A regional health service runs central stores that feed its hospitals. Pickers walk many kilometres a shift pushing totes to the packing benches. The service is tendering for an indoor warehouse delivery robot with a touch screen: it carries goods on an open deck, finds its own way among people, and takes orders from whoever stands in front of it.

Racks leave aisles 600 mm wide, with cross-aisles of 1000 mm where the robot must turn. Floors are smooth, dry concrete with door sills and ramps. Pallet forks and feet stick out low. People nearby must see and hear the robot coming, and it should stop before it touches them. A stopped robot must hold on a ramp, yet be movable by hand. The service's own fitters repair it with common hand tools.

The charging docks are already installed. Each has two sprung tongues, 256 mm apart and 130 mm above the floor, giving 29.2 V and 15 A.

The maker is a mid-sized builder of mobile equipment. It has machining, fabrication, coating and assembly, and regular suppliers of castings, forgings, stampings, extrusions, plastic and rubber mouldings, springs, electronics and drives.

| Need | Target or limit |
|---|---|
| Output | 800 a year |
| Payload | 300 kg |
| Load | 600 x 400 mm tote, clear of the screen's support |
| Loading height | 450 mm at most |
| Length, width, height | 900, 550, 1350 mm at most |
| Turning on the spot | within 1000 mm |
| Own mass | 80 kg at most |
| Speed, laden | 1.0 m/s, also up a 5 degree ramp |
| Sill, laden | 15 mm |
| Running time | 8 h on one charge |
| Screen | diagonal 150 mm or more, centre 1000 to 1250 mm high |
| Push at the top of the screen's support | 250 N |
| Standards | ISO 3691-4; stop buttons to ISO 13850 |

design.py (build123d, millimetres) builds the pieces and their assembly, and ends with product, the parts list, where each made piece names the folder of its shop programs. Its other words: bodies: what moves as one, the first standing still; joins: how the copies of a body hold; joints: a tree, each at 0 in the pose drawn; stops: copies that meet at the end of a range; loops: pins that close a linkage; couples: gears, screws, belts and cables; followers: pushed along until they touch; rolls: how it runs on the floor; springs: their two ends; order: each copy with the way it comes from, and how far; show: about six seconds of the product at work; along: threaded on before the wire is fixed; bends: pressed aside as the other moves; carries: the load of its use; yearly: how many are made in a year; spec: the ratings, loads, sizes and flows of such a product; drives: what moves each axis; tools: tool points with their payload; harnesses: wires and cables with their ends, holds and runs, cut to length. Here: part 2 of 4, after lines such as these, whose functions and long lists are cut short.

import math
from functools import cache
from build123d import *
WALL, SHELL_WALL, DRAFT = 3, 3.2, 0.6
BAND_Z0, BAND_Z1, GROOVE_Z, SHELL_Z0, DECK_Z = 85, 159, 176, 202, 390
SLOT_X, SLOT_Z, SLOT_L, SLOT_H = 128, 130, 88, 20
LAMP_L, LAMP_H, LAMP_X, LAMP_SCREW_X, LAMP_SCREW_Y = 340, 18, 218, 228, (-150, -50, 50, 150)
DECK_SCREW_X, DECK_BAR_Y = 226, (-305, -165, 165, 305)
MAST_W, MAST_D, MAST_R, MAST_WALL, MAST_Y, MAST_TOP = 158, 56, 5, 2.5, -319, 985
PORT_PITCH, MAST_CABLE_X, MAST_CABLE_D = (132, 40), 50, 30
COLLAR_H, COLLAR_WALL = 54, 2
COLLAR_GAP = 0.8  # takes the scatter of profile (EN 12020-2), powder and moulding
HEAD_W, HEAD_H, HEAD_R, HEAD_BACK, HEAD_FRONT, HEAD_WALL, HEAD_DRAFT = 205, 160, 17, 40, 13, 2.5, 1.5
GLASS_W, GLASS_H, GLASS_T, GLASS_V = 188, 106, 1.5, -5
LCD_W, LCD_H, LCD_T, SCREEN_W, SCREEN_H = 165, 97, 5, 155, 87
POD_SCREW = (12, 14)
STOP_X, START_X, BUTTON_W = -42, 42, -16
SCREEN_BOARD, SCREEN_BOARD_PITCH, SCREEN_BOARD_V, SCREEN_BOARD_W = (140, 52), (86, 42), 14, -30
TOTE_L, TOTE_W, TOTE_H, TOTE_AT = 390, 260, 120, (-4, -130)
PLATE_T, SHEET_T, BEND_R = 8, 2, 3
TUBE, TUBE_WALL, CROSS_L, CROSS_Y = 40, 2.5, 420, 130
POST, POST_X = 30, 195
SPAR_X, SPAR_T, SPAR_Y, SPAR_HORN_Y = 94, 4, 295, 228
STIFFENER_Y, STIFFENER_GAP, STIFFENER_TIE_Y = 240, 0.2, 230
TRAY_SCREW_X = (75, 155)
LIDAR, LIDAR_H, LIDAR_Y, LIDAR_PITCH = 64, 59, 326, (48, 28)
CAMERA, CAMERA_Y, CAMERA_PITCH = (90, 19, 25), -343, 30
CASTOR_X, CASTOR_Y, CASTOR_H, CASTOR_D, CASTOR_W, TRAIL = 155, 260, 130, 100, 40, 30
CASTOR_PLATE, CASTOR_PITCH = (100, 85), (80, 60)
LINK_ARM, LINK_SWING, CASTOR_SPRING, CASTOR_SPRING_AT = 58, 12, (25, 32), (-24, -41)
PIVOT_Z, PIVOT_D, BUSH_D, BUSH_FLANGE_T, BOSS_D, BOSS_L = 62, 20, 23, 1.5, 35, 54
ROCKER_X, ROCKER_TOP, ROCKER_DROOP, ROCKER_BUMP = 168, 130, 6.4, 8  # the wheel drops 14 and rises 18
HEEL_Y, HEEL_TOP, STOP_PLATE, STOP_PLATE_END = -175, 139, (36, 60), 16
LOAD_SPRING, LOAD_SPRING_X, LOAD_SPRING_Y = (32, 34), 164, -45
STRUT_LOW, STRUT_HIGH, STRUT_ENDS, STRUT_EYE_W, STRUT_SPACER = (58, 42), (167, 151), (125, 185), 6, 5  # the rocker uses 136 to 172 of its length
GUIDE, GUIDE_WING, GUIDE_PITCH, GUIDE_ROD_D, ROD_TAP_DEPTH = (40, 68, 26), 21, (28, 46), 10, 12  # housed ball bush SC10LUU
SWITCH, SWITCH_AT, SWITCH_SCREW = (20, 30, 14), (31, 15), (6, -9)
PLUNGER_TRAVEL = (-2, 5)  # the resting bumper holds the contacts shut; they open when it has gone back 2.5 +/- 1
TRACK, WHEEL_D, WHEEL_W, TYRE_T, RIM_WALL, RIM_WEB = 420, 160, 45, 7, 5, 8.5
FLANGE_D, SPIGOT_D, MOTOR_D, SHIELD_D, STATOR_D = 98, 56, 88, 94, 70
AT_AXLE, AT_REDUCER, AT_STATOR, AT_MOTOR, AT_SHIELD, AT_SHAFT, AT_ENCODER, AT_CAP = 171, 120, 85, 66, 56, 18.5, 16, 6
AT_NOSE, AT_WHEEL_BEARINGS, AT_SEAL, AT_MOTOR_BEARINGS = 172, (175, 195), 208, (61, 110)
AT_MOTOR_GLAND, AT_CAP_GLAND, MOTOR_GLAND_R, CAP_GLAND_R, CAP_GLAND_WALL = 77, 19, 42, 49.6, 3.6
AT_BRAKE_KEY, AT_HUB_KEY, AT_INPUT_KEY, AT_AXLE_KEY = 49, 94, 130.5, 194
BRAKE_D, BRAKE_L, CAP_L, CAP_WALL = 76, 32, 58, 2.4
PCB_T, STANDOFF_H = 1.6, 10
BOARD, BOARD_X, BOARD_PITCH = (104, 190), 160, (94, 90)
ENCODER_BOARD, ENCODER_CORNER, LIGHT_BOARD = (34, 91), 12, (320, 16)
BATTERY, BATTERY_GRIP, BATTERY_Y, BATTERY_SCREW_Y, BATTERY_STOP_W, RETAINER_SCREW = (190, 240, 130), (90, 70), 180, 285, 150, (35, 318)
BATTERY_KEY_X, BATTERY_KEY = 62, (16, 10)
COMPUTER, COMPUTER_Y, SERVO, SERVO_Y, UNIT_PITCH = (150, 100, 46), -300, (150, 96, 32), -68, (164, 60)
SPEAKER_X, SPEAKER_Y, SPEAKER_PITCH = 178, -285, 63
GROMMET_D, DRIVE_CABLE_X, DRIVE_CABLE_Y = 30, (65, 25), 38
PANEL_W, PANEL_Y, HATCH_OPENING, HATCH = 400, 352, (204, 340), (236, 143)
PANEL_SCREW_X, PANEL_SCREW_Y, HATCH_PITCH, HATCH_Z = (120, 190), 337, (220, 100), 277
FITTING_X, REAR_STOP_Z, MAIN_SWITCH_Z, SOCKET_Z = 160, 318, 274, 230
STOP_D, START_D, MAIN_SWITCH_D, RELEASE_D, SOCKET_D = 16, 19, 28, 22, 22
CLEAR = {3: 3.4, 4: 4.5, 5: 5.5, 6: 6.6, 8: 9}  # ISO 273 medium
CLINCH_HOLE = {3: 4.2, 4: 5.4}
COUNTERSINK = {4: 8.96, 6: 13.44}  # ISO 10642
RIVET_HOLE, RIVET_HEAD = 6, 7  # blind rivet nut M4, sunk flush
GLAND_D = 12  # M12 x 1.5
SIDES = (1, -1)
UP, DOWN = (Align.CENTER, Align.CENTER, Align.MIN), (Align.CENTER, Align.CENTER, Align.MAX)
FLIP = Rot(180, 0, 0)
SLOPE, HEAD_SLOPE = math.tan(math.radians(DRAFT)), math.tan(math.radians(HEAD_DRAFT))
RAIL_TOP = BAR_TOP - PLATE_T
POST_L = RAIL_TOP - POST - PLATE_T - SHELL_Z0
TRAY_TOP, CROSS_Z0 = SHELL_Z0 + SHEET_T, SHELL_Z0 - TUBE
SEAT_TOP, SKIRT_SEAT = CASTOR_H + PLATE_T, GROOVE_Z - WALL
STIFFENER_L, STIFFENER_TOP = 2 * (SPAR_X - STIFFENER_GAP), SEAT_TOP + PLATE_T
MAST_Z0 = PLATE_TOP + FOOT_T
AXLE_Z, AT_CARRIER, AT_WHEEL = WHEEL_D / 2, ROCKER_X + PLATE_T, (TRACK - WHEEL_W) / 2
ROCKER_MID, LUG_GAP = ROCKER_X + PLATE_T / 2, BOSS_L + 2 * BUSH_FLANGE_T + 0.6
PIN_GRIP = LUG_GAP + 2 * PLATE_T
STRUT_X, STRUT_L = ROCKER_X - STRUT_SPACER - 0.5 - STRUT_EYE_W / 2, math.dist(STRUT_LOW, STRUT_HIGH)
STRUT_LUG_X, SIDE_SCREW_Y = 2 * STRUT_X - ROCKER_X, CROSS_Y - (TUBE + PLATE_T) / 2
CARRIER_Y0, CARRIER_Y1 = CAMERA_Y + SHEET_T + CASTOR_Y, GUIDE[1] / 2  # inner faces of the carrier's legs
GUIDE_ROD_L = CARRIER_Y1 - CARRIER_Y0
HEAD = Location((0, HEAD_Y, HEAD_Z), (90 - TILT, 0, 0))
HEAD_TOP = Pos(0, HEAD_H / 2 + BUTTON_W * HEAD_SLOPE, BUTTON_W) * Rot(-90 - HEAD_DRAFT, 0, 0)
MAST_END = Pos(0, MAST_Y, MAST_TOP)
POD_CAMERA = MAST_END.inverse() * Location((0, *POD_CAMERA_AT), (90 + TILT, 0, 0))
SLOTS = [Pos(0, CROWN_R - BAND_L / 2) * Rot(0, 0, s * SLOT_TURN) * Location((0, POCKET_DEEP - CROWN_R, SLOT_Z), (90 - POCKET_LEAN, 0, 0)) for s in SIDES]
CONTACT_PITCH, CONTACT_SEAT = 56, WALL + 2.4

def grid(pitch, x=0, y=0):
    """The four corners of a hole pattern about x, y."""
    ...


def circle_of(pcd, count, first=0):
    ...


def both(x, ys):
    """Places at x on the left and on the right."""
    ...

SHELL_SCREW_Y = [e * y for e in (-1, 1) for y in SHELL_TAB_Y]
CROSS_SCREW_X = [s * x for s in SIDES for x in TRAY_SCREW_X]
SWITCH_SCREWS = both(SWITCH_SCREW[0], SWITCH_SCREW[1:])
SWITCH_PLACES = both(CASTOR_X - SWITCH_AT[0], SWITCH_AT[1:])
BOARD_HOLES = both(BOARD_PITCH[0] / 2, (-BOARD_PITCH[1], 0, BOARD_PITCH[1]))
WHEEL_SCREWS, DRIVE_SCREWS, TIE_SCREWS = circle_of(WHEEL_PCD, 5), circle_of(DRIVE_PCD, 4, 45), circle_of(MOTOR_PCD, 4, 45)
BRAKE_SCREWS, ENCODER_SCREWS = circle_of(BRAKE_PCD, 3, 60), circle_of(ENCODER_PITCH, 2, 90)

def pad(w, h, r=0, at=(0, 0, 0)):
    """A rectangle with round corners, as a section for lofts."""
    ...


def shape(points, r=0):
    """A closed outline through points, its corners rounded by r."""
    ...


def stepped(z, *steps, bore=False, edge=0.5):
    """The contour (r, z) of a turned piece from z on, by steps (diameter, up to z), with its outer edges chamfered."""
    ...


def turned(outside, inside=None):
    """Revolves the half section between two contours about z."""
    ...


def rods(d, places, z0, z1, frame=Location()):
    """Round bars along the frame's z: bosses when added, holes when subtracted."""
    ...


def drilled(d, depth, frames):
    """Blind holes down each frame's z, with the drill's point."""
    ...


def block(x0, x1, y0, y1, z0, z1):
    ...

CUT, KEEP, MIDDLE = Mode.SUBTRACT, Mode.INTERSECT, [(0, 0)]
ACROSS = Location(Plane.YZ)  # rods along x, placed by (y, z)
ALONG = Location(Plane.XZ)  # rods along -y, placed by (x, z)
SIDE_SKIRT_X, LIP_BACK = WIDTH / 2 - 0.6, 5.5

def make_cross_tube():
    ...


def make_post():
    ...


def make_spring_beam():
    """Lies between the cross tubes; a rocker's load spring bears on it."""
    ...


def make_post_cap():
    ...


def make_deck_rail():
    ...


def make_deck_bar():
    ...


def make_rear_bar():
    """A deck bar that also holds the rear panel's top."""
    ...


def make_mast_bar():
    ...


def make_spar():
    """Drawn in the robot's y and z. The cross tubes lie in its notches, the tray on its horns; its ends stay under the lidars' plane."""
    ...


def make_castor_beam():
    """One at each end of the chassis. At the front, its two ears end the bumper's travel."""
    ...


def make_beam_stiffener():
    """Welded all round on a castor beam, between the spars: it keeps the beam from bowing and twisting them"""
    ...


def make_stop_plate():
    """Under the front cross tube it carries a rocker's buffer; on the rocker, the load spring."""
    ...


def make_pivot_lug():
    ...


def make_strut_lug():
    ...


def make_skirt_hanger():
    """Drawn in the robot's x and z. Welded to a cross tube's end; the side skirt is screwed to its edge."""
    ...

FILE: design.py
def make_hatch():
    with BuildPart() as hatch:
        with BuildSketch():
            RectangleRounded(*HATCH, 6)
            with GridLocations(60, 10, 3, 4):  # vents
                SlotOverall(44, 4, mode=CUT)
            with Locations(*grid(HATCH_PITCH)):
                Circle(CLEAR[4] / 2, mode=CUT)
        extrude(amount=SHEET_T)
    return hatch.part


# ================================================================ Rocker and drive
def make_rocker_plate():
    """Drawn in the robot's y and z. It trails from a low pivot, so that the wheel's pull adds to its grip: heel for the buffer, pivot, drive flange, strut eye."""
    heel, eye, low = HEEL_Y - STOP_PLATE_END, STRUT_LOW[0] + 11, AXLE_Z - 50
    with BuildPart() as plate:
        with BuildSketch() as outline:
            add(shape([(-45, low), (eye, low), (eye, STRUT_LOW[1] + 14), (38, ROCKER_TOP), (30 - CROSS_Y, ROCKER_TOP), (-CROSS_Y - 20, HEEL_TOP), (heel, HEEL_TOP),
                       (heel, HEEL_TOP - 8), (heel + 21, HEEL_TOP - 21), (-CROSS_Y - 28, PIVOT_Z + 18), (-CROSS_Y - 28, PIVOT_Z - 14), (-CROSS_Y - 14, PIVOT_Z - 28)]))
            fillet(outline.vertices().filter_by_position(Axis.X, heel + 1, WHEEL_D), 10)
            fillet(outline.vertices().group_by(Axis.X)[0], 2)
        extrude(amount=PLATE_T)
        add(rods(14, [(LOAD_SPRING_Y, ROCKER_TOP + 1)], 0, PLATE_T), mode=CUT)  # keeps the weld from the load spring's thread
        for d, places in ((SPIGOT_D + 0.2, [(0, AXLE_Z)]), (CLEAR[8], [(y, AXLE_Z + z) for y, z in DRIVE_SCREWS]), (BOSS_D + 0.2, [(-CROSS_Y, PIVOT_Z)]), (5, [STRUT_LOW])):
            add(rods(d, places, 0, PLATE_T), mode=CUT)
    return plate.part


BOSS_OUT, BOSS_IN = stepped(0, (BOSS_D, BOSS_L)), stepped(0, (BUSH_D, BOSS_L), bore=True)


def make_pivot_boss():
    return turned(BOSS_OUT, BOSS_IN)


PIN_HEAD_D, PIN_HEAD_T, PIN_FLATS, PIN_THREAD_L, PIN_PLAY = 28, 6, 24, 21, 0.04
PIN_RELIEF = (9.4, -2.8, 3)  # diameter, from, width
PIN_OUT = [(4.8, -PIN_THREAD_L), (6, 1.2 - PIN_THREAD_L), (6, PIN_RELIEF[1]), (PIN_RELIEF[0] / 2, PIN_RELIEF[1]), (PIN_RELIEF[0] / 2, 0.2),
           *stepped(0.2, (PIVOT_D - PIN_PLAY, PIN_GRIP), (PIN_HEAD_D, PIN_GRIP + PIN_HEAD_T), edge=1)]


def make_pivot_pin():
    with BuildPart() as pin:
        add(turned(PIN_OUT))
        Box(PIN_FLATS, 2 * PIN_HEAD_D, 3 * PIN_GRIP, mode=KEEP)
    return pin.part


CARRIER_FLANGE_T = 10
CARRIER_OUT = stepped(-7, (SPIGOT_D, 0), (FLANGE_D, CARRIER_FLANGE_T), (60, AT_SEAL + 7 - AT_CARRIER))
CARRIER_IN = stepped(-7, (46.98, AT_WHEEL_BEARINGS[1] + 12 - AT_CARRIER), (42, AT_SEAL + 7 - AT_CARRIER), bore=True)  # seats for 6005 (N7) and a DIN 3760 seal
CARRIER_GROOVE = (49.5, AT_WHEEL_BEARINGS[0] - AT_CARRIER - 1.9, 1.85)  # DIN 472 47 x 1.75: diameter, from, width


def make_hub_carrier():
    """Its shoulder and a circlip locate the bearings; the reducer's nose only centres in it, 3 short of them."""
    with BuildPart() as carrier:
        add(turned(CARRIER_OUT, CARRIER_IN))
        add(rods(CARRIER_GROOVE[0], MIDDLE, CARRIER_GROOVE[1], sum(CARRIER_GROOVE[1:])), mode=CUT)
        add(rods(CLEAR[8], DRIVE_SCREWS, 0, CARRIER_FLANGE_T), mode=CUT)
    return carrier.part


AXLE_FACE, AXLE_FLANGE_T = AT_WHEEL + WHEEL_W - RIM_WEB - AT_AXLE, 8
AXLE_OUT = stepped(0, (25.01, AT_WHEEL_BEARINGS[1] + 12 - AT_AXLE), (30, AXLE_FACE - AXLE_FLANGE_T), (62, AXLE_FACE), (29.96, AXLE_FACE + 4))
AXLE_IN = stepped(0, (14, AXLE_FACE + 4), bore=True)
AXLE_GROOVE = (23.9, AT_WHEEL_BEARINGS[0] - AT_AXLE - 1.3, 1.3)  # DIN 471 25 x 1.2: diameter, from, width
AXLE_KEYWAY = (5, 9.3)  # DIN 6885 for a 14 mm shaft: width, depth from the axis


def make_axle():
    with BuildPart() as axle:
        add(turned(AXLE_OUT, AXLE_IN))
        with BuildSketch(Plane.XY.offset(AXLE_GROOVE[1])):
            Circle(15)
            Circle(AXLE_GROOVE[0] / 2, mode=CUT)
        extrude(amount=AXLE_GROOVE[2], mode=CUT)
        add(block(0, AXLE_KEYWAY[1], -AXLE_KEYWAY[0] / 2, AXLE_KEYWAY[0] / 2, 0, AXLE_FACE + 4), mode=CUT)
        add(rods(6, WHEEL_SCREWS, AXLE_FACE - AXLE_FLANGE_T, AXLE_FACE), mode=CUT)
    return axle.part


SPACER_L = AT_WHEEL_BEARINGS[1] - AT_WHEEL_BEARINGS[0] - 12
SPACER_OUT, SPACER_IN = stepped(0, (31, SPACER_L), edge=0.3), stepped(0, (25.2, SPACER_L), bore=True, edge=0.3)


def make_bearing_spacer():
    return turned(SPACER_OUT, SPACER_IN)


RIM_D, RIM_FACE = WHEEL_D - 2 * TYRE_T, WHEEL_W - RIM_WEB
RIM_OUT = stepped(0, (RIM_D, WHEEL_W), edge=0)
RIM_DISH = [(RIM_D / 2 - RIM_WALL, 0), (RIM_D / 2 - RIM_WALL - 1.8, RIM_FACE - 4), (RIM_D / 2 - RIM_WALL - 5.8, RIM_FACE)]
RIM_IN = [*RIM_DISH, (15.5, RIM_FACE), (15, RIM_FACE + 0.5), (15, RIM_FACE + 5), (0, RIM_FACE + 5), (0, WHEEL_W)]


def make_rim():
    with BuildPart() as rim:
        add(turned(RIM_OUT, RIM_IN))
        add(rods(CLEAR[6], WHEEL_SCREWS, RIM_FACE, WHEEL_W), mode=CUT)
    return rim.part


def make_tyre():
    with BuildPart() as tyre:
        with BuildSketch(Plane.XZ) as section:
            with BuildLine():
                Polyline((WHEEL_D / 2 - 1, 0), (RIM_D / 2, 0), (RIM_D / 2, WHEEL_W), (WHEEL_D / 2 - 1, WHEEL_W))
                ThreePointArc((WHEEL_D / 2 - 1, 0), (WHEEL_D / 2, WHEEL_W / 2), (WHEEL_D / 2 - 1, WHEEL_W))
            make_face()
            fillet(section.vertices().group_by(Axis.X)[-1], 3)
        revolve(axis=Axis.Z)
    return tyre.part


MOTOR_L = AT_REDUCER - AT_MOTOR
MOTOR_OUT = stepped(0, (MOTOR_D, MOTOR_L), (49.96, MOTOR_L + 2.5))
MOTOR_IN = stepped(0, (STATOR_D + 0.05, AT_STATOR + 18 - AT_MOTOR), (68.05, MOTOR_L - 10), (26, MOTOR_L - 2), (21, MOTOR_L + 2.5), bore=True)
GLAND_SEAT_D, TIE_HOLE_D = 20, 4.8


def make_motor_housing():
    gland = [(0, AT_MOTOR_GLAND - AT_MOTOR)]
    with BuildPart() as housing:
        add(turned(MOTOR_OUT, MOTOR_IN))
        add(rods(TIE_HOLE_D, TIE_SCREWS, 0, MOTOR_L), mode=CUT)
        add(rods(GLAND_SEAT_D, gland, MOTOR_GLAND_R, MOTOR_D, ACROSS), mode=CUT)
        add(rods(GLAND_D, gland, 0, MOTOR_D, ACROSS), mode=CUT)
    return housing.part


SHIELD_T, WAVE_H, BRAKE_TAP_DEPTH = AT_MOTOR - AT_SHIELD, 1.4, 9.1
SHIELD_OUT = stepped(0, (SHIELD_D, SHIELD_T), (STATOR_D, SHIELD_T + 3))
SHIELD_GROOVE = (92.2, 3, 2)  # squeezes an O-ring 92 x 1.5 by a fifth: diameter, from, width
SHIELD_IN = stepped(0, (17, AT_MOTOR_BEARINGS[0] - WAVE_H - AT_SHIELD), (26, SHIELD_T + 3), bore=True)


def make_end_shield():
    """Steel, as the brake's disc runs on its back."""
    with BuildPart() as shield:
        add(turned(SHIELD_OUT, SHIELD_IN))
        add(rods(CLEAR[4], TIE_SCREWS, 0, SHIELD_T), mode=CUT)
        add(drilled(4, BRAKE_TAP_DEPTH + 0.8, [Pos(x, y) * FLIP for x, y in BRAKE_SCREWS]), mode=CUT)
        add(rods(3, ENCODER_SCREWS, 0, SHIELD_T), mode=CUT)
        with Locations((0, 0, SHIELD_GROOVE[1])):
            add(make_ring(SHIELD_GROOVE[0], SHIELD_D + 2, SHIELD_GROOVE[2]), mode=CUT)
    return shield.part


SHAFT_STEPS = [(9.98, AT_SHIELD + 1), (10.01, AT_MOTOR_BEARINGS[0] + 8), (12.03, AT_STATOR + 22), (14.5, AT_MOTOR_BEARINGS[1]), (10.01, AT_REDUCER), (8.98, AT_REDUCER + 19)]
SHAFT_OUT = stepped(0, *[(d, s - AT_SHAFT) for d, s in SHAFT_STEPS], edge=0.3)
MAGNET_D, MAGNET_T = 6, 2.5
BRAKE_KEY, HUB_KEY, INPUT_KEY = (3, 10, 3.2), (4, 14, 3.5), (3, 14, 2.7)  # DIN 6885: width, length, the seat's floor from the axis
SHAFT_KEYS = {AT_BRAKE_KEY: BRAKE_KEY, AT_HUB_KEY: HUB_KEY, AT_INPUT_KEY: INPUT_KEY}


def make_rotor_shaft():
    """Austenitic, so that it neither shunts the encoder's magnet nor leads the brake's field to it."""
    with BuildPart() as shaft:
        add(turned(SHAFT_OUT))
        add(rods(MAGNET_D + 0.05, MIDDLE, 0, MAGNET_T), mode=CUT)
        for station, key in SHAFT_KEYS.items():
            with Locations((0, 0, station - AT_SHAFT)):
                add(make_key(*key), mode=CUT)
    return shaft.part


HUB_OUT, HUB_IN = stepped(0, (39.96, 22), (44, 24)), stepped(0, (12, 24), bore=True)
HUB_KEYWAY = (HUB_KEY[0], 7.8)  # DIN 6885 for a 12 mm shaft: width, depth from the axis


def make_rotor_hub():
    with BuildPart() as hub:
        add(turned(HUB_OUT, HUB_IN))
        add(block(0, HUB_KEYWAY[1], -HUB_KEYWAY[0] / 2, HUB_KEYWAY[0] / 2, 0, MOTOR_L), mode=CUT)
    return hub.part


def cap_form(inset):
    r = SHIELD_D / 2 + 0.3 + CAP_WALL - inset
    with BuildPart() as form:
        with Locations((0, 0, inset)):
            Cone(r - SLOPE * (CAP_L - inset), r, CAP_L - inset, align=UP)
        fillet(form.edges().group_by(Axis.Z)[0], 3.6 - inset)
    return form.part


def make_encoder_cap():
    """A drafted cup, with a flat outside for the gland and one inside for its nut."""
    face = lambda z: CAP_GLAND_R + SLOPE * (z - AT_CAP_GLAND + AT_CAP)
    with BuildPart() as cap:
        add(cap_form(0))
        loft([pad(6, w, at=(face(z) - 3, 0, z)) for w, z in ((18, 4), (19.2, CAP_L))], ruled=True)
        add(cap_form(CAP_WALL), mode=CUT)
        loft([pad(1.6, 21, at=(face(z) - CAP_GLAND_WALL + 0.8, 0, z)) for z in (2, 23)], ruled=True)
        with Locations((0, 0, CAP_L)):  # lead-in for the O-ring
            Cone(SHIELD_D / 2, SHIELD_D / 2 + 0.9, 2.4, align=DOWN, mode=CUT)
        add(rods(CLEAR[3], ENCODER_SCREWS, 0, CAP_WALL), mode=CUT)
        add(rods(GLAND_D + 0.3, [(0, AT_CAP_GLAND - AT_CAP)], 0, MOTOR_D, ACROSS), mode=CUT)
    return cap.part


# ================================================================ Boards, bare
def bare_board(size, holes, corner=3):
    with BuildPart() as board:
        extrude(pad(*size, corner), amount=PCB_T)
        if holes:
            add(rods(3.2, holes, 0, PCB_T), mode=CUT)
    return board.part


def make_power_board():
    return bare_board(BOARD, BOARD_HOLES)


def make_control_board():
    return bare_board(BOARD, BOARD_HOLES)


def make_encoder_board():
    return bare_board(ENCODER_BOARD, ENCODER_SCREWS, ENCODER_CORNER)


def make_light_board():
    return bare_board(LIGHT_BOARD, [])


# ================================================================ Bought: fasteners
HEADS = {"ISO4762": {3: (5.5, 3, 2.5), 4: (7, 4, 3), 6: (10, 6, 5), 8: (13, 8, 6)},  # diameter, height, key
         "ISO7380": {3: (5.7, 1.65, 2), 4: (7.6, 2.2, 2.5), 5: (9.5, 2.75, 3), 6: (10.5, 3.3, 4), 8: (14, 4.4, 5)},
         "ISO10642": {4: (COUNTERSINK[4], 0, 2.5), 6: (COUNTERSINK[6], 0, 4)}, "TAPPING": {2.9: (5.5, 2.4, 2)}}


def hexagon(flats, z0, z1):
    with BuildPart() as bar:
        with BuildSketch(Plane.XY.offset(z0)):
            RegularPolygon(flats / 2, 6, major_radius=False)
        extrude(amount=z1 - z0)
    return bar.part


@cache
def make_screw(kind, d, length):
    head, high, key = HEADS[kind][d]
    with BuildPart() as screw:
        add(turned([(0.4 * d, -length), (d / 2, 0.1 * d - length), (d / 2, 0)]))
        if kind == "ISO10642":
            Cone(d / 2, head / 2, (head - d) / 2, align=DOWN)
        else:
            Cylinder(head / 2, high, align=UP)
            fillet(screw.edges().group_by(Axis.Z)[-1], high * (0.1 if kind == "ISO4762" else 0.8))
        add(hexagon(key, high - 0.4 * d, high), mode=CUT)
    return screw.part


def make_shoulder_screw(d, length, thread, thread_l):
    """ISO 7379"""
    with BuildPart() as screw:
        add(turned(stepped(-thread_l, (thread, 0), (d - 0.03, length), (1.65 * d, length + 0.7 * d), edge=0.4)))
        add(hexagon(d / 2, length + 0.3 * d, length + d), mode=CUT)
    return screw.part


@cache
def make_nut(d, flats, high):
    with BuildPart() as nut:
        add(hexagon(flats, 0, high))
        Hole(d / 2)
    return nut.part


@cache
def make_ring(bore, outside, high):
    with BuildPart() as ring:
        Cylinder(outside / 2, high, align=UP)
        if bore:
            Hole(bore / 2)
    return ring.part


@cache
def make_clinch_nut(d):
    body, high = {3: (6.3, 1.5), 4: (7.9, 2)}[d]
    return turned(stepped(-0.9, (CLINCH_HOLE[d], 0), (body, high), edge=0), [(d / 2, -0.9), (d / 2, high)])


def make_rivet_nut():
    """As set, without the fold behind the wall"""
    return turned([(RIVET_HOLE / 2, -8.7), (RIVET_HOLE / 2, -0.5), (RIVET_HEAD / 2, 0)], stepped(-8.7, (4, -4.2), (4.7, 0), bore=True, edge=0))


def make_lock_nut(d, flats, hexagon_h, high):
    """ISO 10511"""
    with BuildPart() as nut:
        add(hexagon(flats, 0, hexagon_h))
        Cylinder(0.45 * flats, high, align=UP)
        Hole(d / 2)
    return nut.part


def make_cap_seal():
    with BuildPart() as ring:
        Torus(SHIELD_GROOVE[0] / 2 + 0.75, 0.75)
    return ring.part


def make_cable_bushing():
    return turned(stepped(-2, (MAST_CABLE_D + 4, 0), (MAST_CABLE_D, PLATE_T), edge=0.3), stepped(-2, (MAST_CABLE_D - 3.6, PLATE_T), bore=True, edge=1))


def make_pillar(length, deep, d=3, flats=5.5):
    with BuildPart() as pillar:
        add(hexagon(flats, 0, length))
        Cylinder(d / 2, 6, align=DOWN)
        add(rods(d, MIDDLE, length - deep, length), mode=CUT)
    return pillar.part


def make_key(width, length, floor):
    """DIN 6885 A, along z, in a seat whose floor lies that far from the axis."""
    with BuildPart() as key:
        with BuildSketch(Plane.YZ.offset(floor)):
            SlotOverall(length, width, rotation=90)
        extrude(amount=width)
    return key.part


def make_circlip():
    with BuildPart() as clip:
        with BuildSketch():
            with Locations((0, 0.5)):
                Circle(14.5)
            with Locations((0, -14)):
                RectangleRounded(11, 4.6, 2)
            Circle(AXLE_GROOVE[0] / 2, mode=CUT)
            Rectangle(2, 20, align=(Align.CENTER, Align.MAX), mode=CUT)
            with Locations(*both(3.2, [-14])):
                Circle(1, mode=CUT)
        extrude(amount=1.2)
    return clip.part


def make_bore_circlip():
    with BuildPart() as clip:
        with BuildSketch():
            Circle(CARRIER_GROOVE[0] / 2)
            with Locations((0, -0.9)):
                Circle(21.2, mode=CUT)
            with Locations((0, -20.6)):
                RectangleRounded(18, 5, 2)
            Rectangle(7.3, 30, align=(Align.CENTER, Align.MAX), mode=CUT)
            with Locations(*both(6.2, [-20.6])):
                Circle(1.25, mode=CUT)
        extrude(amount=1.75)
    return clip.part


def make_gland(cable):
    with BuildPart() as gland:
        add(turned([(GLAND_D / 2, -8), (GLAND_D / 2, 6), (7.4, 6), (7.4, 16), (5, 21)]))
        add(hexagon(15, 0, 5))
        add(hexagon(15, 7, 14))
        Hole(cable / 2)
    return gland.part


def make_grommet():
    return turned([(GROMMET_D / 2, -SHEET_T - 2.2), *stepped(-SHEET_T - 0.5, (GROMMET_D + 3, -SHEET_T), (GROMMET_D, 0), (37, 2.2), edge=0)],
                  stepped(-SHEET_T - 2.2, (24, 2.2), bore=True, edge=1))


TIE_MOUNT_H = 5


def make_tie_mount():
    with BuildPart() as mount:
        extrude(pad(19, 19, 2), amount=1.5)
        Box(7, 9, TIE_MOUNT_H, align=UP)
        add(block(-4, 4, -2.6, 2.6, 1.5, 3.6), mode=CUT)
    return mount.part


# ================================================================ Bought: running gear
CASTOR_AXLE, LINK_PIVOT = ([(y, CASTOR_D / 2 - CASTOR_H)] for y in (TRAIL, TRAIL - LINK_ARM))
LINK_W, FORK_W, FORK_T = 50, 56.6, 3


def make_castor_plate():
    with BuildPart() as plate:
        extrude(pad(*CASTOR_PLATE, 7.5), amount=-3)
        add(rods(CLEAR[8], grid(CASTOR_PITCH), -3, 0), mode=CUT)
        add(turned([(6, -18.7), (9, -16.2), (6, -16.2), (6, -7.9), (29, -7.9), (23, -3)]))  # upper race and king pin
    return plate.part


def make_castor_fork():
    """Its front wall seats the spring, and a cross pin holds the link against the spring's preload."""
    (y, z), wall, high = LINK_PIVOT[0], CASTOR_SPRING_AT[0] - CASTOR_SPRING[1], CASTOR_SPRING_AT[1]
    with BuildPart() as fork:
        with BuildSketch(Plane.XZ):
            with Locations((0, -13 - CASTOR_H)):
                RectangleRounded(FORK_W, 2 * CASTOR_H, 2 * FORK_T)
                RectangleRounded(FORK_W - 2 * FORK_T, 2 * (CASTOR_H - FORK_T), FORK_T, mode=CUT)
        extrude(amount=CASTOR_D, both=True)
        with BuildSketch(Plane.YZ):
            add(shape([(-32, -10), (wall - FORK_T, high + 18), (wall - FORK_T, high - 18), (y - 10, z - 11), (y + 10, z - 11), (32, -24), (32, -4)], 6))
        extrude(amount=CASTOR_D, both=True, mode=KEEP)
        add(block(-FORK_W / 2, FORK_W / 2, wall - FORK_T, wall, high - 14, high + 14))
        add(turned([(32, -13), (29, -8)]))  # lower race
        add(rods(12.2, MIDDLE, -20, 0), mode=CUT)
        add(rods(6, [(CASTOR_SPRING_AT[0] + FORK_T + 3, high + 16)], -FORK_W / 2, FORK_W / 2, ACROSS))
        add(rods(10, LINK_PIVOT, -FORK_W / 2, FORK_W / 2, ACROSS))
        with Locations(ACROSS * Pos(y, z)):
            for x in (-FORK_W / 2 - 4, FORK_W / 2):  # low, to clear the way to the castor's screws
                add(hexagon(16, x, x + 4))
    return fork.part


def make_castor_link():
    """A bell crank: as the wheel rises, its web squeezes the spring."""
    (y, z), (web, high) = LINK_PIVOT[0], CASTOR_SPRING_AT
    with BuildPart() as link:
        with BuildSketch(Plane.YZ):
            add(shape([(y - 10, z - 10), (TRAIL + 10, z - 10), (TRAIL + 10, z + 10), (web + 12, high + 5), (web - 3, high + 5), (y - 10, z + 10)], 6))
        extrude(amount=LINK_W / 2, both=True)
        Box(LINK_W - 2 * FORK_T, 2 * CASTOR_D, 2 * CASTOR_H, mode=CUT)
        add(block(FORK_T - LINK_W / 2, LINK_W / 2 - FORK_T, web, web + FORK_T, high - 14, high + 19))
        add(rods(10.2, LINK_PIVOT, -LINK_W, LINK_W, ACROSS), mode=CUT)
        add(rods(10, CASTOR_AXLE, -LINK_W / 2, LINK_W / 2, ACROSS))
        with Locations(ACROSS * Pos(TRAIL, z)):
            for x in (-LINK_W / 2 - 6, LINK_W / 2):
                add(hexagon(16, x, x + 6))
    return link.part


def make_castor_wheel():
    with BuildPart() as wheel:
        add(rods(CASTOR_D, CASTOR_AXLE, -CASTOR_W / 2, CASTOR_W / 2, ACROSS))
        fillet(wheel.edges().filter_by(GeomType.CIRCLE), 5)
        for x in (-CASTOR_W / 2, CASTOR_W / 2 - 9):
            add(rods(68, CASTOR_AXLE, x, x + 9, ACROSS), mode=CUT)
        add(rods(22, CASTOR_AXLE, -21.8, 21.8, ACROSS))
        add(rods(10.2, CASTOR_AXLE, -30, 30, ACROSS), mode=CUT)
    return wheel.part


def make_bush():
    return turned(stepped(-15, (BUSH_D, 0), (30, BUSH_FLANGE_T), edge=0.3), [(PIVOT_D / 2 + 0.01, -15), (PIVOT_D / 2 + 0.01, BUSH_FLANGE_T)])


def make_buffer():
    return turned([(4, -9), (8.5, -7.5), (10, -5), (10, 0), (3, 0), (3, 8)])


def make_load_spring():
    return turned([(3, -PLATE_T), (3, 0), *stepped(0, LOAD_SPRING, edge=1)])


def make_guide_block():
    with BuildPart() as guide:
        Box(*GUIDE[:2], GUIDE_WING, align=UP)
        Box(15, *GUIDE[1:], align=UP)
        add(rods(GUIDE_ROD_D + 0.04, [(0, GUIDE[2] / 2)], -GUIDE[1], GUIDE[1], ALONG), mode=CUT)
        for y in (-GUIDE[1] / 2, GUIDE[1] / 2 - 5):  # the two ball bushes lie back from the ends
            add(rods(17, [(0, GUIDE[2] / 2)], y, y + 5, ALONG), mode=CUT)
        add(rods(4.3, grid(GUIDE_PITCH), 0, GUIDE_WING), mode=CUT)
    return guide.part


def make_guide_rod():
    with BuildPart() as rod:
        add(turned(stepped(0, (GUIDE_ROD_D, GUIDE_ROD_L))))
        for z in (0, GUIDE_ROD_L - ROD_TAP_DEPTH):
            add(rods(5, MIDDLE, z, z + ROD_TAP_DEPTH), mode=CUT)
    return rod.part


def make_strut_tube():
    with BuildPart() as tube:
        Cylinder(6, STRUT_EYE_W)
        add(block(0, 17, -4.5, 4.5, -STRUT_EYE_W / 2, STRUT_EYE_W / 2))
        add(rods(15, MIDDLE, 16, 106, ACROSS))
        add(rods(6.1, MIDDLE, 19, 106, ACROSS), mode=CUT)
        Hole(3.05)
    return tube.part


def make_strut_rod():
    with BuildPart() as rod:
        add(rods(6, MIDDLE, STRUT_L - 104, STRUT_L - 15, ACROSS))
        add(rods(10, MIDDLE, STRUT_L - 16, STRUT_L - 8, ACROSS))
        add(block(STRUT_L - 9, STRUT_L, -3.5, 3.5, -STRUT_EYE_W / 2, STRUT_EYE_W / 2))
        with Locations((STRUT_L, 0)):
            Cylinder(6, STRUT_EYE_W)
            Hole(3.05)
    return rod.part


def make_seal():
    return turned([(21, 0), (21, 7)], [(19.5, 0), (19.5, 5), (17, 5), (17, 1), (16, 1), (15, 2), (15, 2.6), (16, 7)])


REDUCER_L = ROCKER_X - AT_REDUCER


def make_reducer_case():
    nose = AT_NOSE - AT_REDUCER
    with BuildPart() as case:
        add(turned(stepped(0, (MOTOR_D, 10), (72, REDUCER_L - 12), (FLANGE_D, REDUCER_L), (46.95, nose)),
                   stepped(0, (50, 3), (20.1, 20.1), (12, 20.9), (56, REDUCER_L - 10), (28.1, REDUCER_L + 1), (42, nose), bore=True, edge=0)))
        add(rods(8, DRIVE_SCREWS, REDUCER_L - 12, REDUCER_L), mode=CUT)
        add(rods(4, TIE_SCREWS, 0, 10), mode=CUT)
    return case.part


def make_reducer_input():
    with BuildPart() as coupling:
        add(turned(stepped(3.5, (20, 20), (10, 30), edge=0)))  # hub and sun wheel
        add(rods(9, MIDDLE, 0, 19.3), mode=CUT)
        add(block(0, 5.9, -INPUT_KEY[0] / 2, INPUT_KEY[0] / 2, 0, 18.5), mode=CUT)
    return coupling.part


AXLE_KEY = (5, 40, 4)


def make_reducer_output():
    with BuildPart() as output:
        add(turned(stepped(31, (50, REDUCER_L - 10.1), (28, REDUCER_L + 2), (13.98, AT_AXLE_KEY + AXLE_KEY[1] / 2 + 2 - AT_REDUCER))))
        add(rods(22.4, circle_of(33, 3), 21, 31))  # planets on their carrier
        with Locations((0, 0, AT_AXLE_KEY - AT_REDUCER)):
            add(make_key(*AXLE_KEY), mode=CUT)
    return output.part


def make_stator():
    with BuildPart() as stack:
        add(make_ring(51, STATOR_D, 18))
        with PolarLocations(25.5, 18):
            Box(2.4, 1.2, 18, align=UP, mode=CUT)
    return stack.part


LEADS_R = 29


def make_windings():
    with BuildPart() as windings:
        for z in (-5, 18):
            add(turned(stepped(z, (66, z + 5), edge=1), stepped(z, (53.6, z + 5), bore=True, edge=1)))
        for z in (-5, 23):
            with Locations((0, 0, z)):
                with PolarLocations(30, 18, 10):
                    Box(9, 1, 7, mode=CUT)
        add(block(LEADS_R - 3.5, LEADS_R, -6, 6, -11, -3))  # the phase leads leave here
    return windings.part


def make_magnet_ring():
    with BuildPart() as rotor:
        add(make_ring(40, 49.8, 22))
        with PolarLocations(24.9, 20):
            Box(5.4, 0.5, 22, align=UP, mode=CUT)
    return rotor.part


def make_brake_body():
    with BuildPart() as brake:
        add(turned(stepped(5.65, (BRAKE_D - 1, 9.65), (BRAKE_D, BRAKE_L)), stepped(5.65, (19, BRAKE_L - 0.8), (47.5, BRAKE_L), bore=True, edge=0)))
        add(rods(7, BRAKE_SCREWS, 0, 7))
        add(rods(4.3, BRAKE_SCREWS, 0, BRAKE_L), mode=CUT)
    return brake.part


def make_brake_disc():
    with BuildPart() as disc:
        add(turned(stepped(0.05, (57, 5.55), (18, 14), edge=0), [(5, 0.05), (5, 14)]))
        add(block(0, 6.4, -1.5, 1.5, 0, 14), mode=CUT)
    return disc.part


# ================================================================ Bought: sensors, controls and supply
def socket(w, h, frame):
    """The mouth of a socket in a face whose outward normal is the frame's z."""
    with BuildPart() as mouth:
        with Locations(frame):
            Box(w, h, 2, align=DOWN)
    return mouth.part


def facing(at, out, row=None):
    return Location(Plane(at, row or ((0, 1, 0) if out[0] else (1, 0, 0)), out))


LIDAR_PORT, FIELD_PORT = (facing((x, LIDAR / 2, 15), (0, 1, 0)) for x in (0, -20))


def make_lidar():
    with BuildPart() as lidar:
        extrude(pad(LIDAR, LIDAR, 4), amount=33)
        chamfer(lidar.edges().group_by(Axis.Z)[-1], 1)
        add(turned([(30.5, 33), (30.5, 38), (29.5, 38.5), (29.5, LIDAR_H - 6), (30.5, LIDAR_H - 5.5), (30.5, LIDAR_H - 1.5), (29, LIDAR_H)]))
        add(rods(3, grid(LIDAR_PITCH), 0, 7), mode=CUT)
        add(socket(14, 13.5, LIDAR_PORT), mode=CUT)
        add(socket(10.5, 5, FIELD_PORT), mode=CUT)
    return lidar.part


CAMERA_PORT = facing((CAMERA[0] / 2, 0, 12), (1, 0, 0), (0, 0, 1))


def make_camera():
    with BuildPart() as camera:
        extrude(pad(*CAMERA[:2], 3), amount=CAMERA[2])
        add(rods(9, [(x, 0) for x in (-30, -8, 8, 30)], CAMERA[2] - 1, CAMERA[2]), mode=CUT)
        add(rods(3, both(CAMERA_PITCH / 2, [0]), 0, 7), mode=CUT)
        add(socket(9, 3.5, CAMERA_PORT), mode=CUT)
    return camera.part


COMPUTER_PORTS = {name: (plug, facing(at, out)) for name, plug, at, out in (
    ("left camera", "USB-A", (55, 50, 32), (0, 1, 0)), ("right camera", "USB-A", (-55, 50, 32), (0, 1, 0)),
    ("front lidar", "RJ45", (10, 50, 30), (0, 1, 0)), ("rear lidar", "RJ45", (-10, 50, 30), (0, 1, 0)),
    ("pod camera", "USB-A", (75, -14, 32), (1, 0, 0)), ("supply", "Micro-Fit 2", (75, 14, 20), (1, 0, 0)),
    ("head", "RJ45", (-75, -14, 30), (-1, 0, 0)), ("can", "JST XH 3", (-75, 14, 20), (-1, 0, 0)), 
    ("left speaker", "JST XH 2", (75, -38, 20), (1, 0, 0)), ("right speaker", "JST XH 2", (-75, -38, 20), (-1, 0, 0)))}
SERVO_PORTS = {name: (plug, facing((x, y, SERVO[2]), (0, 0, 1))) for name, plug, x, y in (
    ("left motor", "MR60", 60, 26), ("right motor", "MR60", -60, 26), ("left encoder", "Micro-Fit 2x3", 26, 26), ("right encoder", "Micro-Fit 2x3", -26, 26),
    ("supply", "XT60", 58, -8), ("resistor", "XT30", 58, -34), ("control", "JST XH 6", -58, -30))}
MOUTHS = {"USB-A": (13, 5.5), "RJ45": (14, 13.5), "Micro-Fit 2": (4.5, 7.5), "Micro-Fit 2x3": (10.5, 7.5), "JST XH 2": (8, 6), "JST XH 3": (10.5, 6), "JST XH 6": (18, 6),
          "MR60": (19.5, 8.5), "XT60": (16, 8.5), "XT30": (10.5, 5.5)}
AERIALS = both(22, [30])

def flanged_unit(size, ports, fins):
    with BuildPart() as unit:
        extrude(pad(*size[:2], 3), amount=size[2])
        extrude(pad(UNIT_PITCH[0] + 12, UNIT_PITCH[1] + 16, 3), amount=SHEET_T)
        add(rods(CLEAR[4], grid(UNIT_PITCH), 0, SHEET_T), mode=CUT)
        with Locations((0, -16, size[2])):
            with GridLocations(7, 0, fins, 1):
                Box(3.5, 56, 8, mode=CUT)
        for plug, frame in ports.values():
            add(socket(*MOUTHS[plug], frame), mode=CUT)
    return unit.part


def make_computer():
    with BuildPart() as computer:
        add(flanged_unit(COMPUTER, COMPUTER_PORTS, 19))
        add(rods(6.35, AERIALS, COMPUTER[2], COMPUTER[2] + 6))  # SMA jacks
    return computer.part


def make_aerial():
    return turned([(5, 0), (5, 24), (3.5, 78), (2, 80)], [(3.175, 0), (3.175, 7), (0, 7), (0, 80)])


def make_servo_drive():
    return flanged_unit(SERVO, SERVO_PORTS, 11)


RESISTOR_PITCH = TRAY_SCREW_X[1] - TRAY_SCREW_X[0]


def make_brake_resistor():
    with BuildPart() as resistor:
        extrude(pad(RESISTOR_PITCH + 12, 28, 2), amount=SHEET_T)
        Box(RESISTOR_PITCH - 14, 28, 16, align=UP)
        with Locations((0, 0, 16)):
            with GridLocations(0, 5, 1, 5):
                Box(RESISTOR_PITCH, 2, 4, mode=CUT)
        add(rods(CLEAR[4], both(RESISTOR_PITCH / 2, [0]), 0, SHEET_T), mode=CUT)
    return resistor.part


BATTERY_PORTS = {"power": ("XT60", facing((70, BATTERY[1] / 2, 70), (0, 1, 0), (0, 0, 1))), "data": ("JST XH 3", facing((-70, BATTERY[1] / 2, 70), (0, 1, 0), (0, 0, 1)))}


def make_battery():
    with BuildPart() as battery:
        extrude(pad(*BATTERY[:2], 8), amount=BATTERY[2])
        fillet(battery.edges().filter_by(Plane.XY), 4)
        with Locations(*both(TRAY_SCREW_X[0], [0])):  # clear of the tray's screws
            Box(14, BATTERY[1], 6, mode=CUT)
        with Locations((BATTERY_KEY_X, 0, BATTERY[2])):  # for the rear panel's tooth
            Box(BATTERY_KEY[0], BATTERY[1], BATTERY_KEY[1], align=DOWN, mode=CUT)
        for lip, high in ((0, 25), (5, 38)):  # grip
            add(block(-BATTERY_GRIP[0] / 2, BATTERY_GRIP[0] / 2, BATTERY[1] / 2 - 22, BATTERY[1] / 2 - lip, BATTERY_GRIP[1], BATTERY_GRIP[1] + high), mode=CUT)
        for plug, frame in BATTERY_PORTS.values():
            add(socket(*MOUTHS[plug], frame), mode=CUT)
    return battery.part


def make_speaker():
    """Lies on its face."""
    with BuildPart() as speaker:
        extrude(pad(78, 78, 9), amount=SHEET_T)
        add(turned([(36, 0), (36, 5), (20, 20), (22, 20), (22, 23), (25, 23), (25, 31), (22, 31), (22, 34)]))
        Cone(34, 10, 16, align=UP, mode=CUT)
        add(block(-9, 9, -34, -22, 15, 17))  # terminal strip
        add(rods(CLEAR[3], grid((SPEAKER_PITCH, SPEAKER_PITCH)), 0, SHEET_T), mode=CUT)
    return speaker.part


PLUNGER = facing((0, CARRIER_Y1 - SWITCH_AT[1], SWITCH[2] / 2), (0, 1, 0))  # its tip


def make_bumper_switch():
    with BuildPart() as switch:
        extrude(pad(*SWITCH[:2], 2), amount=SWITCH[2])
        add(rods(8.2, MIDDLE, PLUNGER_TRAVEL[0] - 14, PLUNGER_TRAVEL[1] - 12, PLUNGER), mode=CUT)
        add(rods(6.2, MIDDLE, -12, 0, PLUNGER), mode=CUT)
        add(rods(3.2, SWITCH_SCREWS, 0, SWITCH[2]), mode=CUT)
    return switch.part


def make_switch_plunger():
    return turned(stepped(-14, (8, -12), (6, 0), edge=0.3))


def panel_barrel(d, collar_d, collar_h, stem_d, stem_deep, deep, tabs, tab_w):
    """A switch or socket for one round panel hole: collar, threaded barrel, terminals."""
    with BuildPart() as body:
        add(turned(stepped(-deep, (d - 1, -12), (d, 0), (collar_d, collar_h))))
        add(rods(stem_d + 0.2, MIDDLE, collar_h - stem_deep, collar_h), mode=CUT)
        with Locations(*[(x, y, -deep) for x, y in tabs]):
            Box(tab_w, 0.6, 6, align=DOWN)
    return body.part


STOP_TABS, START_TABS, POWER_TABS = grid((6, 8)), [(0, 4), (0, -4)], [(0, 6), (0, -6)]
SOCKET_TABS = POWER_TABS + both(6, [0])
STOP_DEEP, START_DEEP, MAIN_SWITCH_DEEP, SOCKET_DEEP, STOP_TRAVEL, START_TRAVEL = 26, 26, 36, 20, 4, 2


def make_stop_body():
    return panel_barrel(STOP_D, 20, 5, 11, 6 + STOP_TRAVEL, STOP_DEEP, STOP_TABS, 2.8)


def make_stop_head():
    with BuildPart() as head:
        add(turned(stepped(-1, (11, 9.5), (24, 22), edge=0)))
        fillet(head.edges().group_by(Axis.Z)[-1], 6)
    return head.part


def make_start_body():
    return panel_barrel(START_D, 24, 7, 15, 6 + START_TRAVEL, START_DEEP, START_TABS, 2.8)


def make_start_cap():
    return turned(stepped(1, (15, 10), edge=1))


def make_rotary_switch(d, tabs, tab_w):
    with BuildPart() as switch:
        add(panel_barrel(d, d + 10, 4, 12, 12, MAIN_SWITCH_DEEP, tabs, tab_w))
        add(rods(16.2, MIDDLE, -8, -5), mode=CUT)  # the contact bridge turns in here
    return switch.part


def make_knob(d):
    with BuildPart() as knob:
        add(turned(stepped(-7.9, (16, -5.1), (12, 4.1), (d + 4, 7), edge=0)))
        extrude(pad(8, d + 3, 3, (0, 0, 7)), amount=10)
    return knob.part


def make_charge_socket():
    """Live from the battery, so its contacts are sunken sleeves. The plug opens a contact in stop loop A."""
    with BuildPart() as inlet:
        add(panel_barrel(SOCKET_D, 28, 3, 16, 1, SOCKET_DEEP, SOCKET_TABS, 4))
        add(rods(3.2, [(0, 4), (0, -4)], -10, 3), mode=CUT)
    return inlet.part


def make_cover_glass():
    with BuildPart() as glass:
        extrude(pad(GLASS_W, GLASS_H, 6), amount=GLASS_T)
        Box(SCREEN_W, SCREEN_H, GLASS_T, align=UP, mode=CUT)
    return glass.part


LCD_PORT = facing((0, -26, -LCD_T - 1.5), (0, -1, 0))


def make_lcd():
    with BuildPart() as lcd:
        Box(LCD_W, LCD_H, LCD_T, align=DOWN)
        Box(SCREEN_W, SCREEN_H, GLASS_T, align=UP)
        with Locations(LCD_PORT):
            Box(20, 3, 5, align=DOWN)
    return lcd.part


SCREEN_PORTS = {"net": ("RJ45", facing((-57, -26, PCB_T + 7), (0, -1, 0))), "supply": ("JST XH 2", facing((-28, -26, PCB_T + 4), (0, -1, 0))),
                "display": ("FFC 30", facing((0, -26, PCB_T + 1.5), (0, -1, 0)))}


def make_screen_computer():
    with BuildPart() as board:
        add(bare_board(SCREEN_BOARD, grid(SCREEN_BOARD_PITCH)))
        add(block(-16, 16, -10, 20, PCB_T, 8))  # processor under its heat sink
        with Locations((0, 5, 8)):
            with GridLocations(4, 0, 7, 1):
                Box(2, 30, 7, mode=CUT)
        for (plug, frame), size in zip(SCREEN_PORTS.values(), ((16, 14, 20), (10, 8, 8), (20, 3, 5))):
            with Locations(frame):
                Box(*size, align=DOWN)
            add(socket(size[0] - 2, size[1] - 2, frame), mode=CUT)
    return board.part


def make_tote():
    with BuildPart() as tote:
        loft([pad(TOTE_L - 26, TOTE_W - 50, 8), pad(TOTE_L - 16, TOTE_W - 12, 8, (0, 0, TOTE_H))], ruled=True)
        extrude(pad(TOTE_L, TOTE_W, 10, (0, 0, TOTE_H)), amount=-12)
        with GridLocations(0, 60, 1, 4):  # ribs on the ends
            Box(TOTE_L - 8, 3, TOTE_H, align=UP)
        loft([pad(TOTE_L - 31, TOTE_W - 55, 6, (0, 0, 3)), pad(TOTE_L - 21, TOTE_W - 17, 6, (0, 0, TOTE_H))], ruled=True, mode=CUT)
    return tote.part


# ================================================================ Assembly
def at(places, z, frame=Location(), turn=Location()):
    return [frame * Pos(x, y, z) * turn for x, y in places]


def on(frames, z=0, places=MIDDLE, turn=Location()):
    return [place for frame in frames for place in at(places, z, frame, turn)]


def upright(x, y=0, z=0, t=PLATE_T):
    """A plate drawn in y and z, its inner face at x on the left and on the right."""
    return [Pos(x if s > 0 else -x - t, y, z) * ACROSS for s in SIDES]


def outward(x, y, z):
    return [facing((s * x, y, z), (s, 0, 0)) for s in SIDES]


def put(piece, places):
    return [place * piece for place in places]


REAR, RADIAL = Rot(0, 0, 180), Rot(0, 90, 0)
ENDS = (Location(), REAR)
DRIVES = outward(0, 0, AXLE_Z)
PIVOTS = outward(ROCKER_MID, -CROSS_Y, PIVOT_Z)
CASTORS = at([(s * CASTOR_X, e * CASTOR_Y) for e in (1, -1) for s in SIDES], CASTOR_H)  # the rear pair first
CASTOR_SPRINGS = [castor * facing((0, *CASTOR_SPRING_AT), (0, -1, 0)) for castor in CASTORS]
STOP_PLATES = at(both(ROCKER_MID, [HEEL_Y]), CROSS_Z0 - PLATE_T)
SPRING_PLATES = at(both(LOAD_SPRING_X, [LOAD_SPRING_Y]), ROCKER_TOP, turn=REAR)
STRUT_WAY = Vector(0, STRUT_LOW[0] - STRUT_HIGH[0], STRUT_LOW[1] - STRUT_HIGH[1]).normalized()
STRUTS = [facing((s * STRUT_X, *STRUT_HIGH), (1, 0, 0), tuple(STRUT_WAY)) for s in SIDES]
STRUT_PINS = outward(STRUT_LUG_X, *STRUT_HIGH) + on(outward(ROCKER_X, *STRUT_LOW), turn=FLIP)
POSTS = grid((2 * POST_X, 2 * CROSS_Y))
MOTOR_GLANDS = on(DRIVES, AT_MOTOR_GLAND, [(MOTOR_GLAND_R, 0)], RADIAL)
CAP_GLANDS = on(DRIVES, AT_CAP_GLAND, [(CAP_GLAND_R, 0)], Rot(0, 90 + DRAFT, 0))
GUIDES = at(both(CASTOR_X, [-CASTOR_Y]), SEAT_TOP)
GUIDE_RODS = [guide * facing((0, CARRIER_Y1, GUIDE[2] / 2), (0, -1, 0)) for guide in GUIDES]
SWITCHES = at(SWITCH_PLACES, SEAT_TOP, Pos(0, -CASTOR_Y))
LIDARS = [end * Pos(0, -LIDAR_Y, SEAT_TOP + SHEET_T) for end in ENDS]
CAMERAS = [facing((s * SLOT_X, CAMERA_Y, SLOT_Z), (0, -1, 0), (-s, 0, 0)) for s in SIDES] + [MAST_END * POD_CAMERA]
DOCKS = [REAR * slot for slot in SLOTS[::-1]]
TERMINALS = [dock * Pos(s * CONTACT_PITCH / 2, 0, -CONTACT_SEAT - 3.2) for dock, s in zip(DOCKS, SIDES)]  # a ring terminal lies between two nuts
SIDE_SKIRTS = [facing((s * SIDE_SKIRT_X, 0, 0), (s, 0, 0), (0, s, 0)) for s in SIDES]
LAMPS = [end * Pos(LAMP_X, 0, TRAY_TOP) for end in ENDS]
COMPUTER_AT, SERVO_AT, BATTERY_AT = Pos(0, COMPUTER_Y, TRAY_TOP), Pos(0, SERVO_Y, TRAY_TOP), Pos(0, BATTERY_Y, TRAY_TOP + SHEET_T)
RESISTOR_AT = Pos(sum(TRAY_SCREW_X) / 2, -CROSS_Y, TRAY_TOP)
SPEAKERS = at(both(SPEAKER_X, [SPEAKER_Y]), TRAY_TOP)
BOARD_Z = SHELL_Z0 + STANDOFF_H
PANEL = facing((0, PANEL_Y, HATCH_Z), (0, 1, 0))
STOPS = [facing((s * FITTING_X, PANEL_Y, REAR_STOP_Z), (0, 1, 0)) for s in SIDES] + [HEAD * HEAD_TOP * Pos(STOP_X, 0)]
START = HEAD * HEAD_TOP * Pos(START_X, 0)
MAIN_SWITCH, CHARGE_SOCKET = (facing((FITTING_X, PANEL_Y, z), (0, 1, 0)) for z in (MAIN_SWITCH_Z, SOCKET_Z))
RELEASE = facing((-FITTING_X, PANEL_Y, MAIN_SWITCH_Z), (0, 1, 0))
MAST_AT = Pos(0, MAST_Y, MAST_Z0)
COLLAR_BACK = MAST_D / 2 + COLLAR_WALL + COLLAR_GAP + 10 * SLOPE
POD_SIDES = [MAST_END * place for place in outward(0, *POD_SCREW)]
DISPLAY, SCREEN_COMPUTER = HEAD * Pos(0, GLASS_V, HEAD_FRONT - GLASS_T), HEAD * Pos(0, SCREEN_BOARD_V, SCREEN_BOARD_W)
TIES = {name: (holder, facing(place, out, row)) for holder, out, row, mounts in (  # the cable lies across the row
    ("Cross tube-1", (0, 0, -1), None, {"rear tube": (0, CROSS_Y, CROSS_Z0), "rear field": (-45, CROSS_Y, CROSS_Z0)}),
    ("Cross tube-2", (0, 0, -1), None, {"front tube": (0, -CROSS_Y, CROSS_Z0), "field tube": (-30, -CROSS_Y, CROSS_Z0)}),
    ("Castor beam-1", (0, 0, -1), None, {"left camera": (38, -226, CASTOR_H), "right camera": (-38, -226, CASTOR_H)}),
    ("Beam stiffener-1", (0, 0, 1), None, {"lidar": (0, -STIFFENER_TIE_Y, STIFFENER_TOP), "front field": (-22, -STIFFENER_TIE_Y, STIFFENER_TOP)}),
    ("Beam stiffener-2", (0, 0, 1), None, {"tail lidar": (0, STIFFENER_TIE_Y, STIFFENER_TOP), "tail field": (22, STIFFENER_TIE_Y, STIFFENER_TOP)}),
    ("Castor beam-2", (0, 0, -1), None, {"tail": (0, 288, CASTOR_H), "beam edge": (0, 226, CASTOR_H)}),
    *[(f"Spar-{k}", (s, 0, 0), (0, 0, 1), {f"{side} switch": (s * (SPAR_X + SPAR_T), -232, SEAT_TOP + 14)}) for k, side, s in ((1, "left", 1), (2, "right", -1))],
    ("Tray-1", (0, 0, -1), None, {"middle": (0, -20, SHELL_Z0), "middle field": (-45, -20, SHELL_Z0)}),
    ("Tray-1", (0, 0, -1), (0, 1, 0), {"dock": (88, 196, SHELL_Z0), "left bumper": (104, -180, SHELL_Z0), "right bumper": (-104, -180, SHELL_Z0)}),
    ("Tray-1", (0, 0, 1), (0, 1, 0), {"link": (0, -3, TRAY_TOP), "cross": (0, -148, TRAY_TOP)}),
    ("Tray-1", (0, 0, 1), None, {name: (x, y, TRAY_TOP) for name, x, y in (("power", 184, 210), ("main lead", 162, 145), ("charge", 116, 225), ("charge lead", 116, 150), ("fields", -98, -120),
                                                                          ("computer", 160, -185), ("can", -112, -195), ("mast", -184, -190), ("battery", -120, 200), ("stops", -158, 200))}),
    ("Battery tray-1", (0, -1, 0), None, {f"{side} {cable}": (s * x, BATTERY_Y - BATTERY[1] / 2 - SHEET_T, TRAY_TOP + 36)
                                          for side, s in (("left", 1), ("right", -1)) for cable, x in zip(("motor", "encoder"), DRIVE_CABLE_X)}),
    ("Mast bar-1", (0, 0, -1), (0, 1, 0), {"mast foot": (-124, MAST_Y + 8, RAIL_TOP)}),
    ("Rear panel-1", (0, -1, 0), (0, 0, 1), {"left panel": (70, PANEL_Y - SHEET_T, 352), "right panel": (-70, PANEL_Y - SHEET_T, 352)}),
    ("Mast-1", (0, 1, 0), None, {f"{side} mast": (s * MAST_CABLE_X, MAST_Y - MAST_D / 2 + MAST_WALL, MAST_TOP - 20) for side, s in (("left", 1), ("right", -1))}),
    ("Mast-1", (0, -1, 0), None, {"mast top": (-MAST_CABLE_X, MAST_Y + MAST_D / 2 - MAST_WALL, MAST_TOP - 20)})) for name, place in mounts.items()}

if __name__ == "__main__":
    cap, button, sunk, tapping = (lambda d, length, kind=kind: make_screw(kind, d, length) for kind in HEADS)
    assembly = Compound(children=[
        *put(make_spar(), upright(SPAR_X, t=SPAR_T)),  # Spar
        *put(make_cross_tube(), at([(0, CROSS_Y), (0, -CROSS_Y)], CROSS_Z0 + TUBE / 2)),  # Cross tube
        *put(make_spring_beam(), at(both(LOAD_SPRING_X, [0]), SHELL_Z0 - POST / 2)),  # Spring beam
        *put(make_castor_beam(), on(ENDS, CASTOR_H, [(0, -CASTOR_Y)])),  # Castor beam
        *put(make_beam_stiffener(), on(ENDS, SEAT_TOP, [(0, -STIFFENER_Y)])),  # Beam stiffener
        *put(make_stop_plate(), STOP_PLATES + SPRING_PLATES),  # Stop plate
        *put(make_pivot_lug(), upright(ROCKER_MID + LUG_GAP / 2, -CROSS_Y, PIVOT_Z) + upright(ROCKER_MID - PIN_GRIP / 2, -CROSS_Y, PIVOT_Z)),  # Pivot lug
        *put(make_strut_lug(), upright(STRUT_LUG_X - PLATE_T, *STRUT_HIGH)),  # Strut lug
        *put(make_skirt_hanger(), [facing((0, e * SIDE_SCREW_Y, 0), (0, -s, 0), (s, 0, 0)) for e in SIDES for s in SIDES]),  # Skirt hanger
        *put(make_post(), at(POSTS, SHELL_Z0 + POST_L / 2)),  # Post
        *put(make_post_cap(), at(POSTS, SHELL_Z0 + POST_L)),  # Post cap
        *put(make_deck_rail(), at(both(POST_X, [0]), RAIL_TOP - POST / 2)),  # Deck rail
        *put(make_deck_bar(), at([(0, y) for y in DECK_BAR_Y[1:3]], RAIL_TOP)),  # Deck bar
        Pos(0, DECK_BAR_Y[3], RAIL_TOP) * make_rear_bar(),  # Rear bar-1
        Pos(0, MAST_Y, RAIL_TOP) * make_mast_bar(),  # Mast bar-1
        *put(cap(8, 12), at(POSTS, RAIL_TOP - POST + TUBE_WALL)),  # Rail screw
        *put(make_rivet_nut(), at([(x, e * CROSS_Y) for e in SIDES for x in CROSS_SCREW_X], SHELL_Z0) + at(both(POST_X, SHELL_SCREW_Y), RAIL_TOP)),  # Rivet nut
        *put(make_cable_bushing(), at(both(MAST_CABLE_X, [MAST_Y]), RAIL_TOP)),  # Cable bushing

        *put(make_rocker_plate(), upright(ROCKER_X)),  # Rocker plate
        *put(make_pivot_boss(), on(PIVOTS, -BOSS_L / 2)),  # Pivot boss
        *put(make_bush(), on([pivot * end for pivot in PIVOTS for end in (Location(), FLIP)], BOSS_L / 2)),  # Pivot bush
        *put(make_pivot_pin(), on(PIVOTS, -PIN_GRIP / 2)),  # Pivot pin
        *put(make_ring(13, 24, 2.5), on(PIVOTS, -PIN_GRIP / 2, turn=FLIP)),  # Pivot washer
        *put(make_nut(12, 18, 14.4), on(PIVOTS, -PIN_GRIP / 2 - 2.5, turn=FLIP)),  # Pivot nut
        *put(make_buffer(), STOP_PLATES),  # Buffer
        *put(make_load_spring(), on(SPRING_PLATES, PLATE_T)),  # Load spring
        *put(make_strut_tube(), STRUTS),  # Gas spring tube
        *put(make_strut_rod(), STRUTS),  # Gas spring rod
        *put(make_shoulder_screw(6, STRUT_SPACER + STRUT_EYE_W + 1, 5, 9.5), STRUT_PINS),  # Strut screw
        *put(make_ring(6.2, 10, STRUT_SPACER), STRUT_PINS),  # Strut spacer
        *put(make_castor_plate(), CASTORS),  # Castor plate
        *put(make_castor_fork(), CASTORS),  # Castor fork
        *put(make_castor_link(), CASTORS),  # Castor link
        *put(make_ring(0, *CASTOR_SPRING), CASTOR_SPRINGS),  # Castor spring
        *put(make_castor_wheel(), CASTORS),  # Castor wheel
        *put(button(8, 10), on(CASTORS, -3, grid(CASTOR_PITCH), FLIP)),  # Castor screw

        *put(make_tyre(), on(DRIVES, AT_WHEEL)),  # Tyre
        *put(make_rim(), on(DRIVES, AT_WHEEL)),  # Rim
        *put(cap(6, 16), on(DRIVES, AT_WHEEL + WHEEL_W, WHEEL_SCREWS)),  # Wheel screw
        *put(make_axle(), on(DRIVES, AT_AXLE)),  # Axle
        *put(make_hub_carrier(), on(DRIVES, AT_CARRIER)),  # Hub carrier
        *put(make_seal(), on(DRIVES, AT_SEAL)),  # Shaft seal
        *put(make_ring(25, 32, 12), [d * Pos(0, 0, s) for d in DRIVES for s in AT_WHEEL_BEARINGS]),  # Wheel bearing inner
        *put(make_ring(32.1, 47, 12), [d * Pos(0, 0, s) for d in DRIVES for s in AT_WHEEL_BEARINGS]),  # Wheel bearing outer
        *put(make_bearing_spacer(), on(DRIVES, AT_WHEEL_BEARINGS[1] - SPACER_L)),  # Bearing spacer
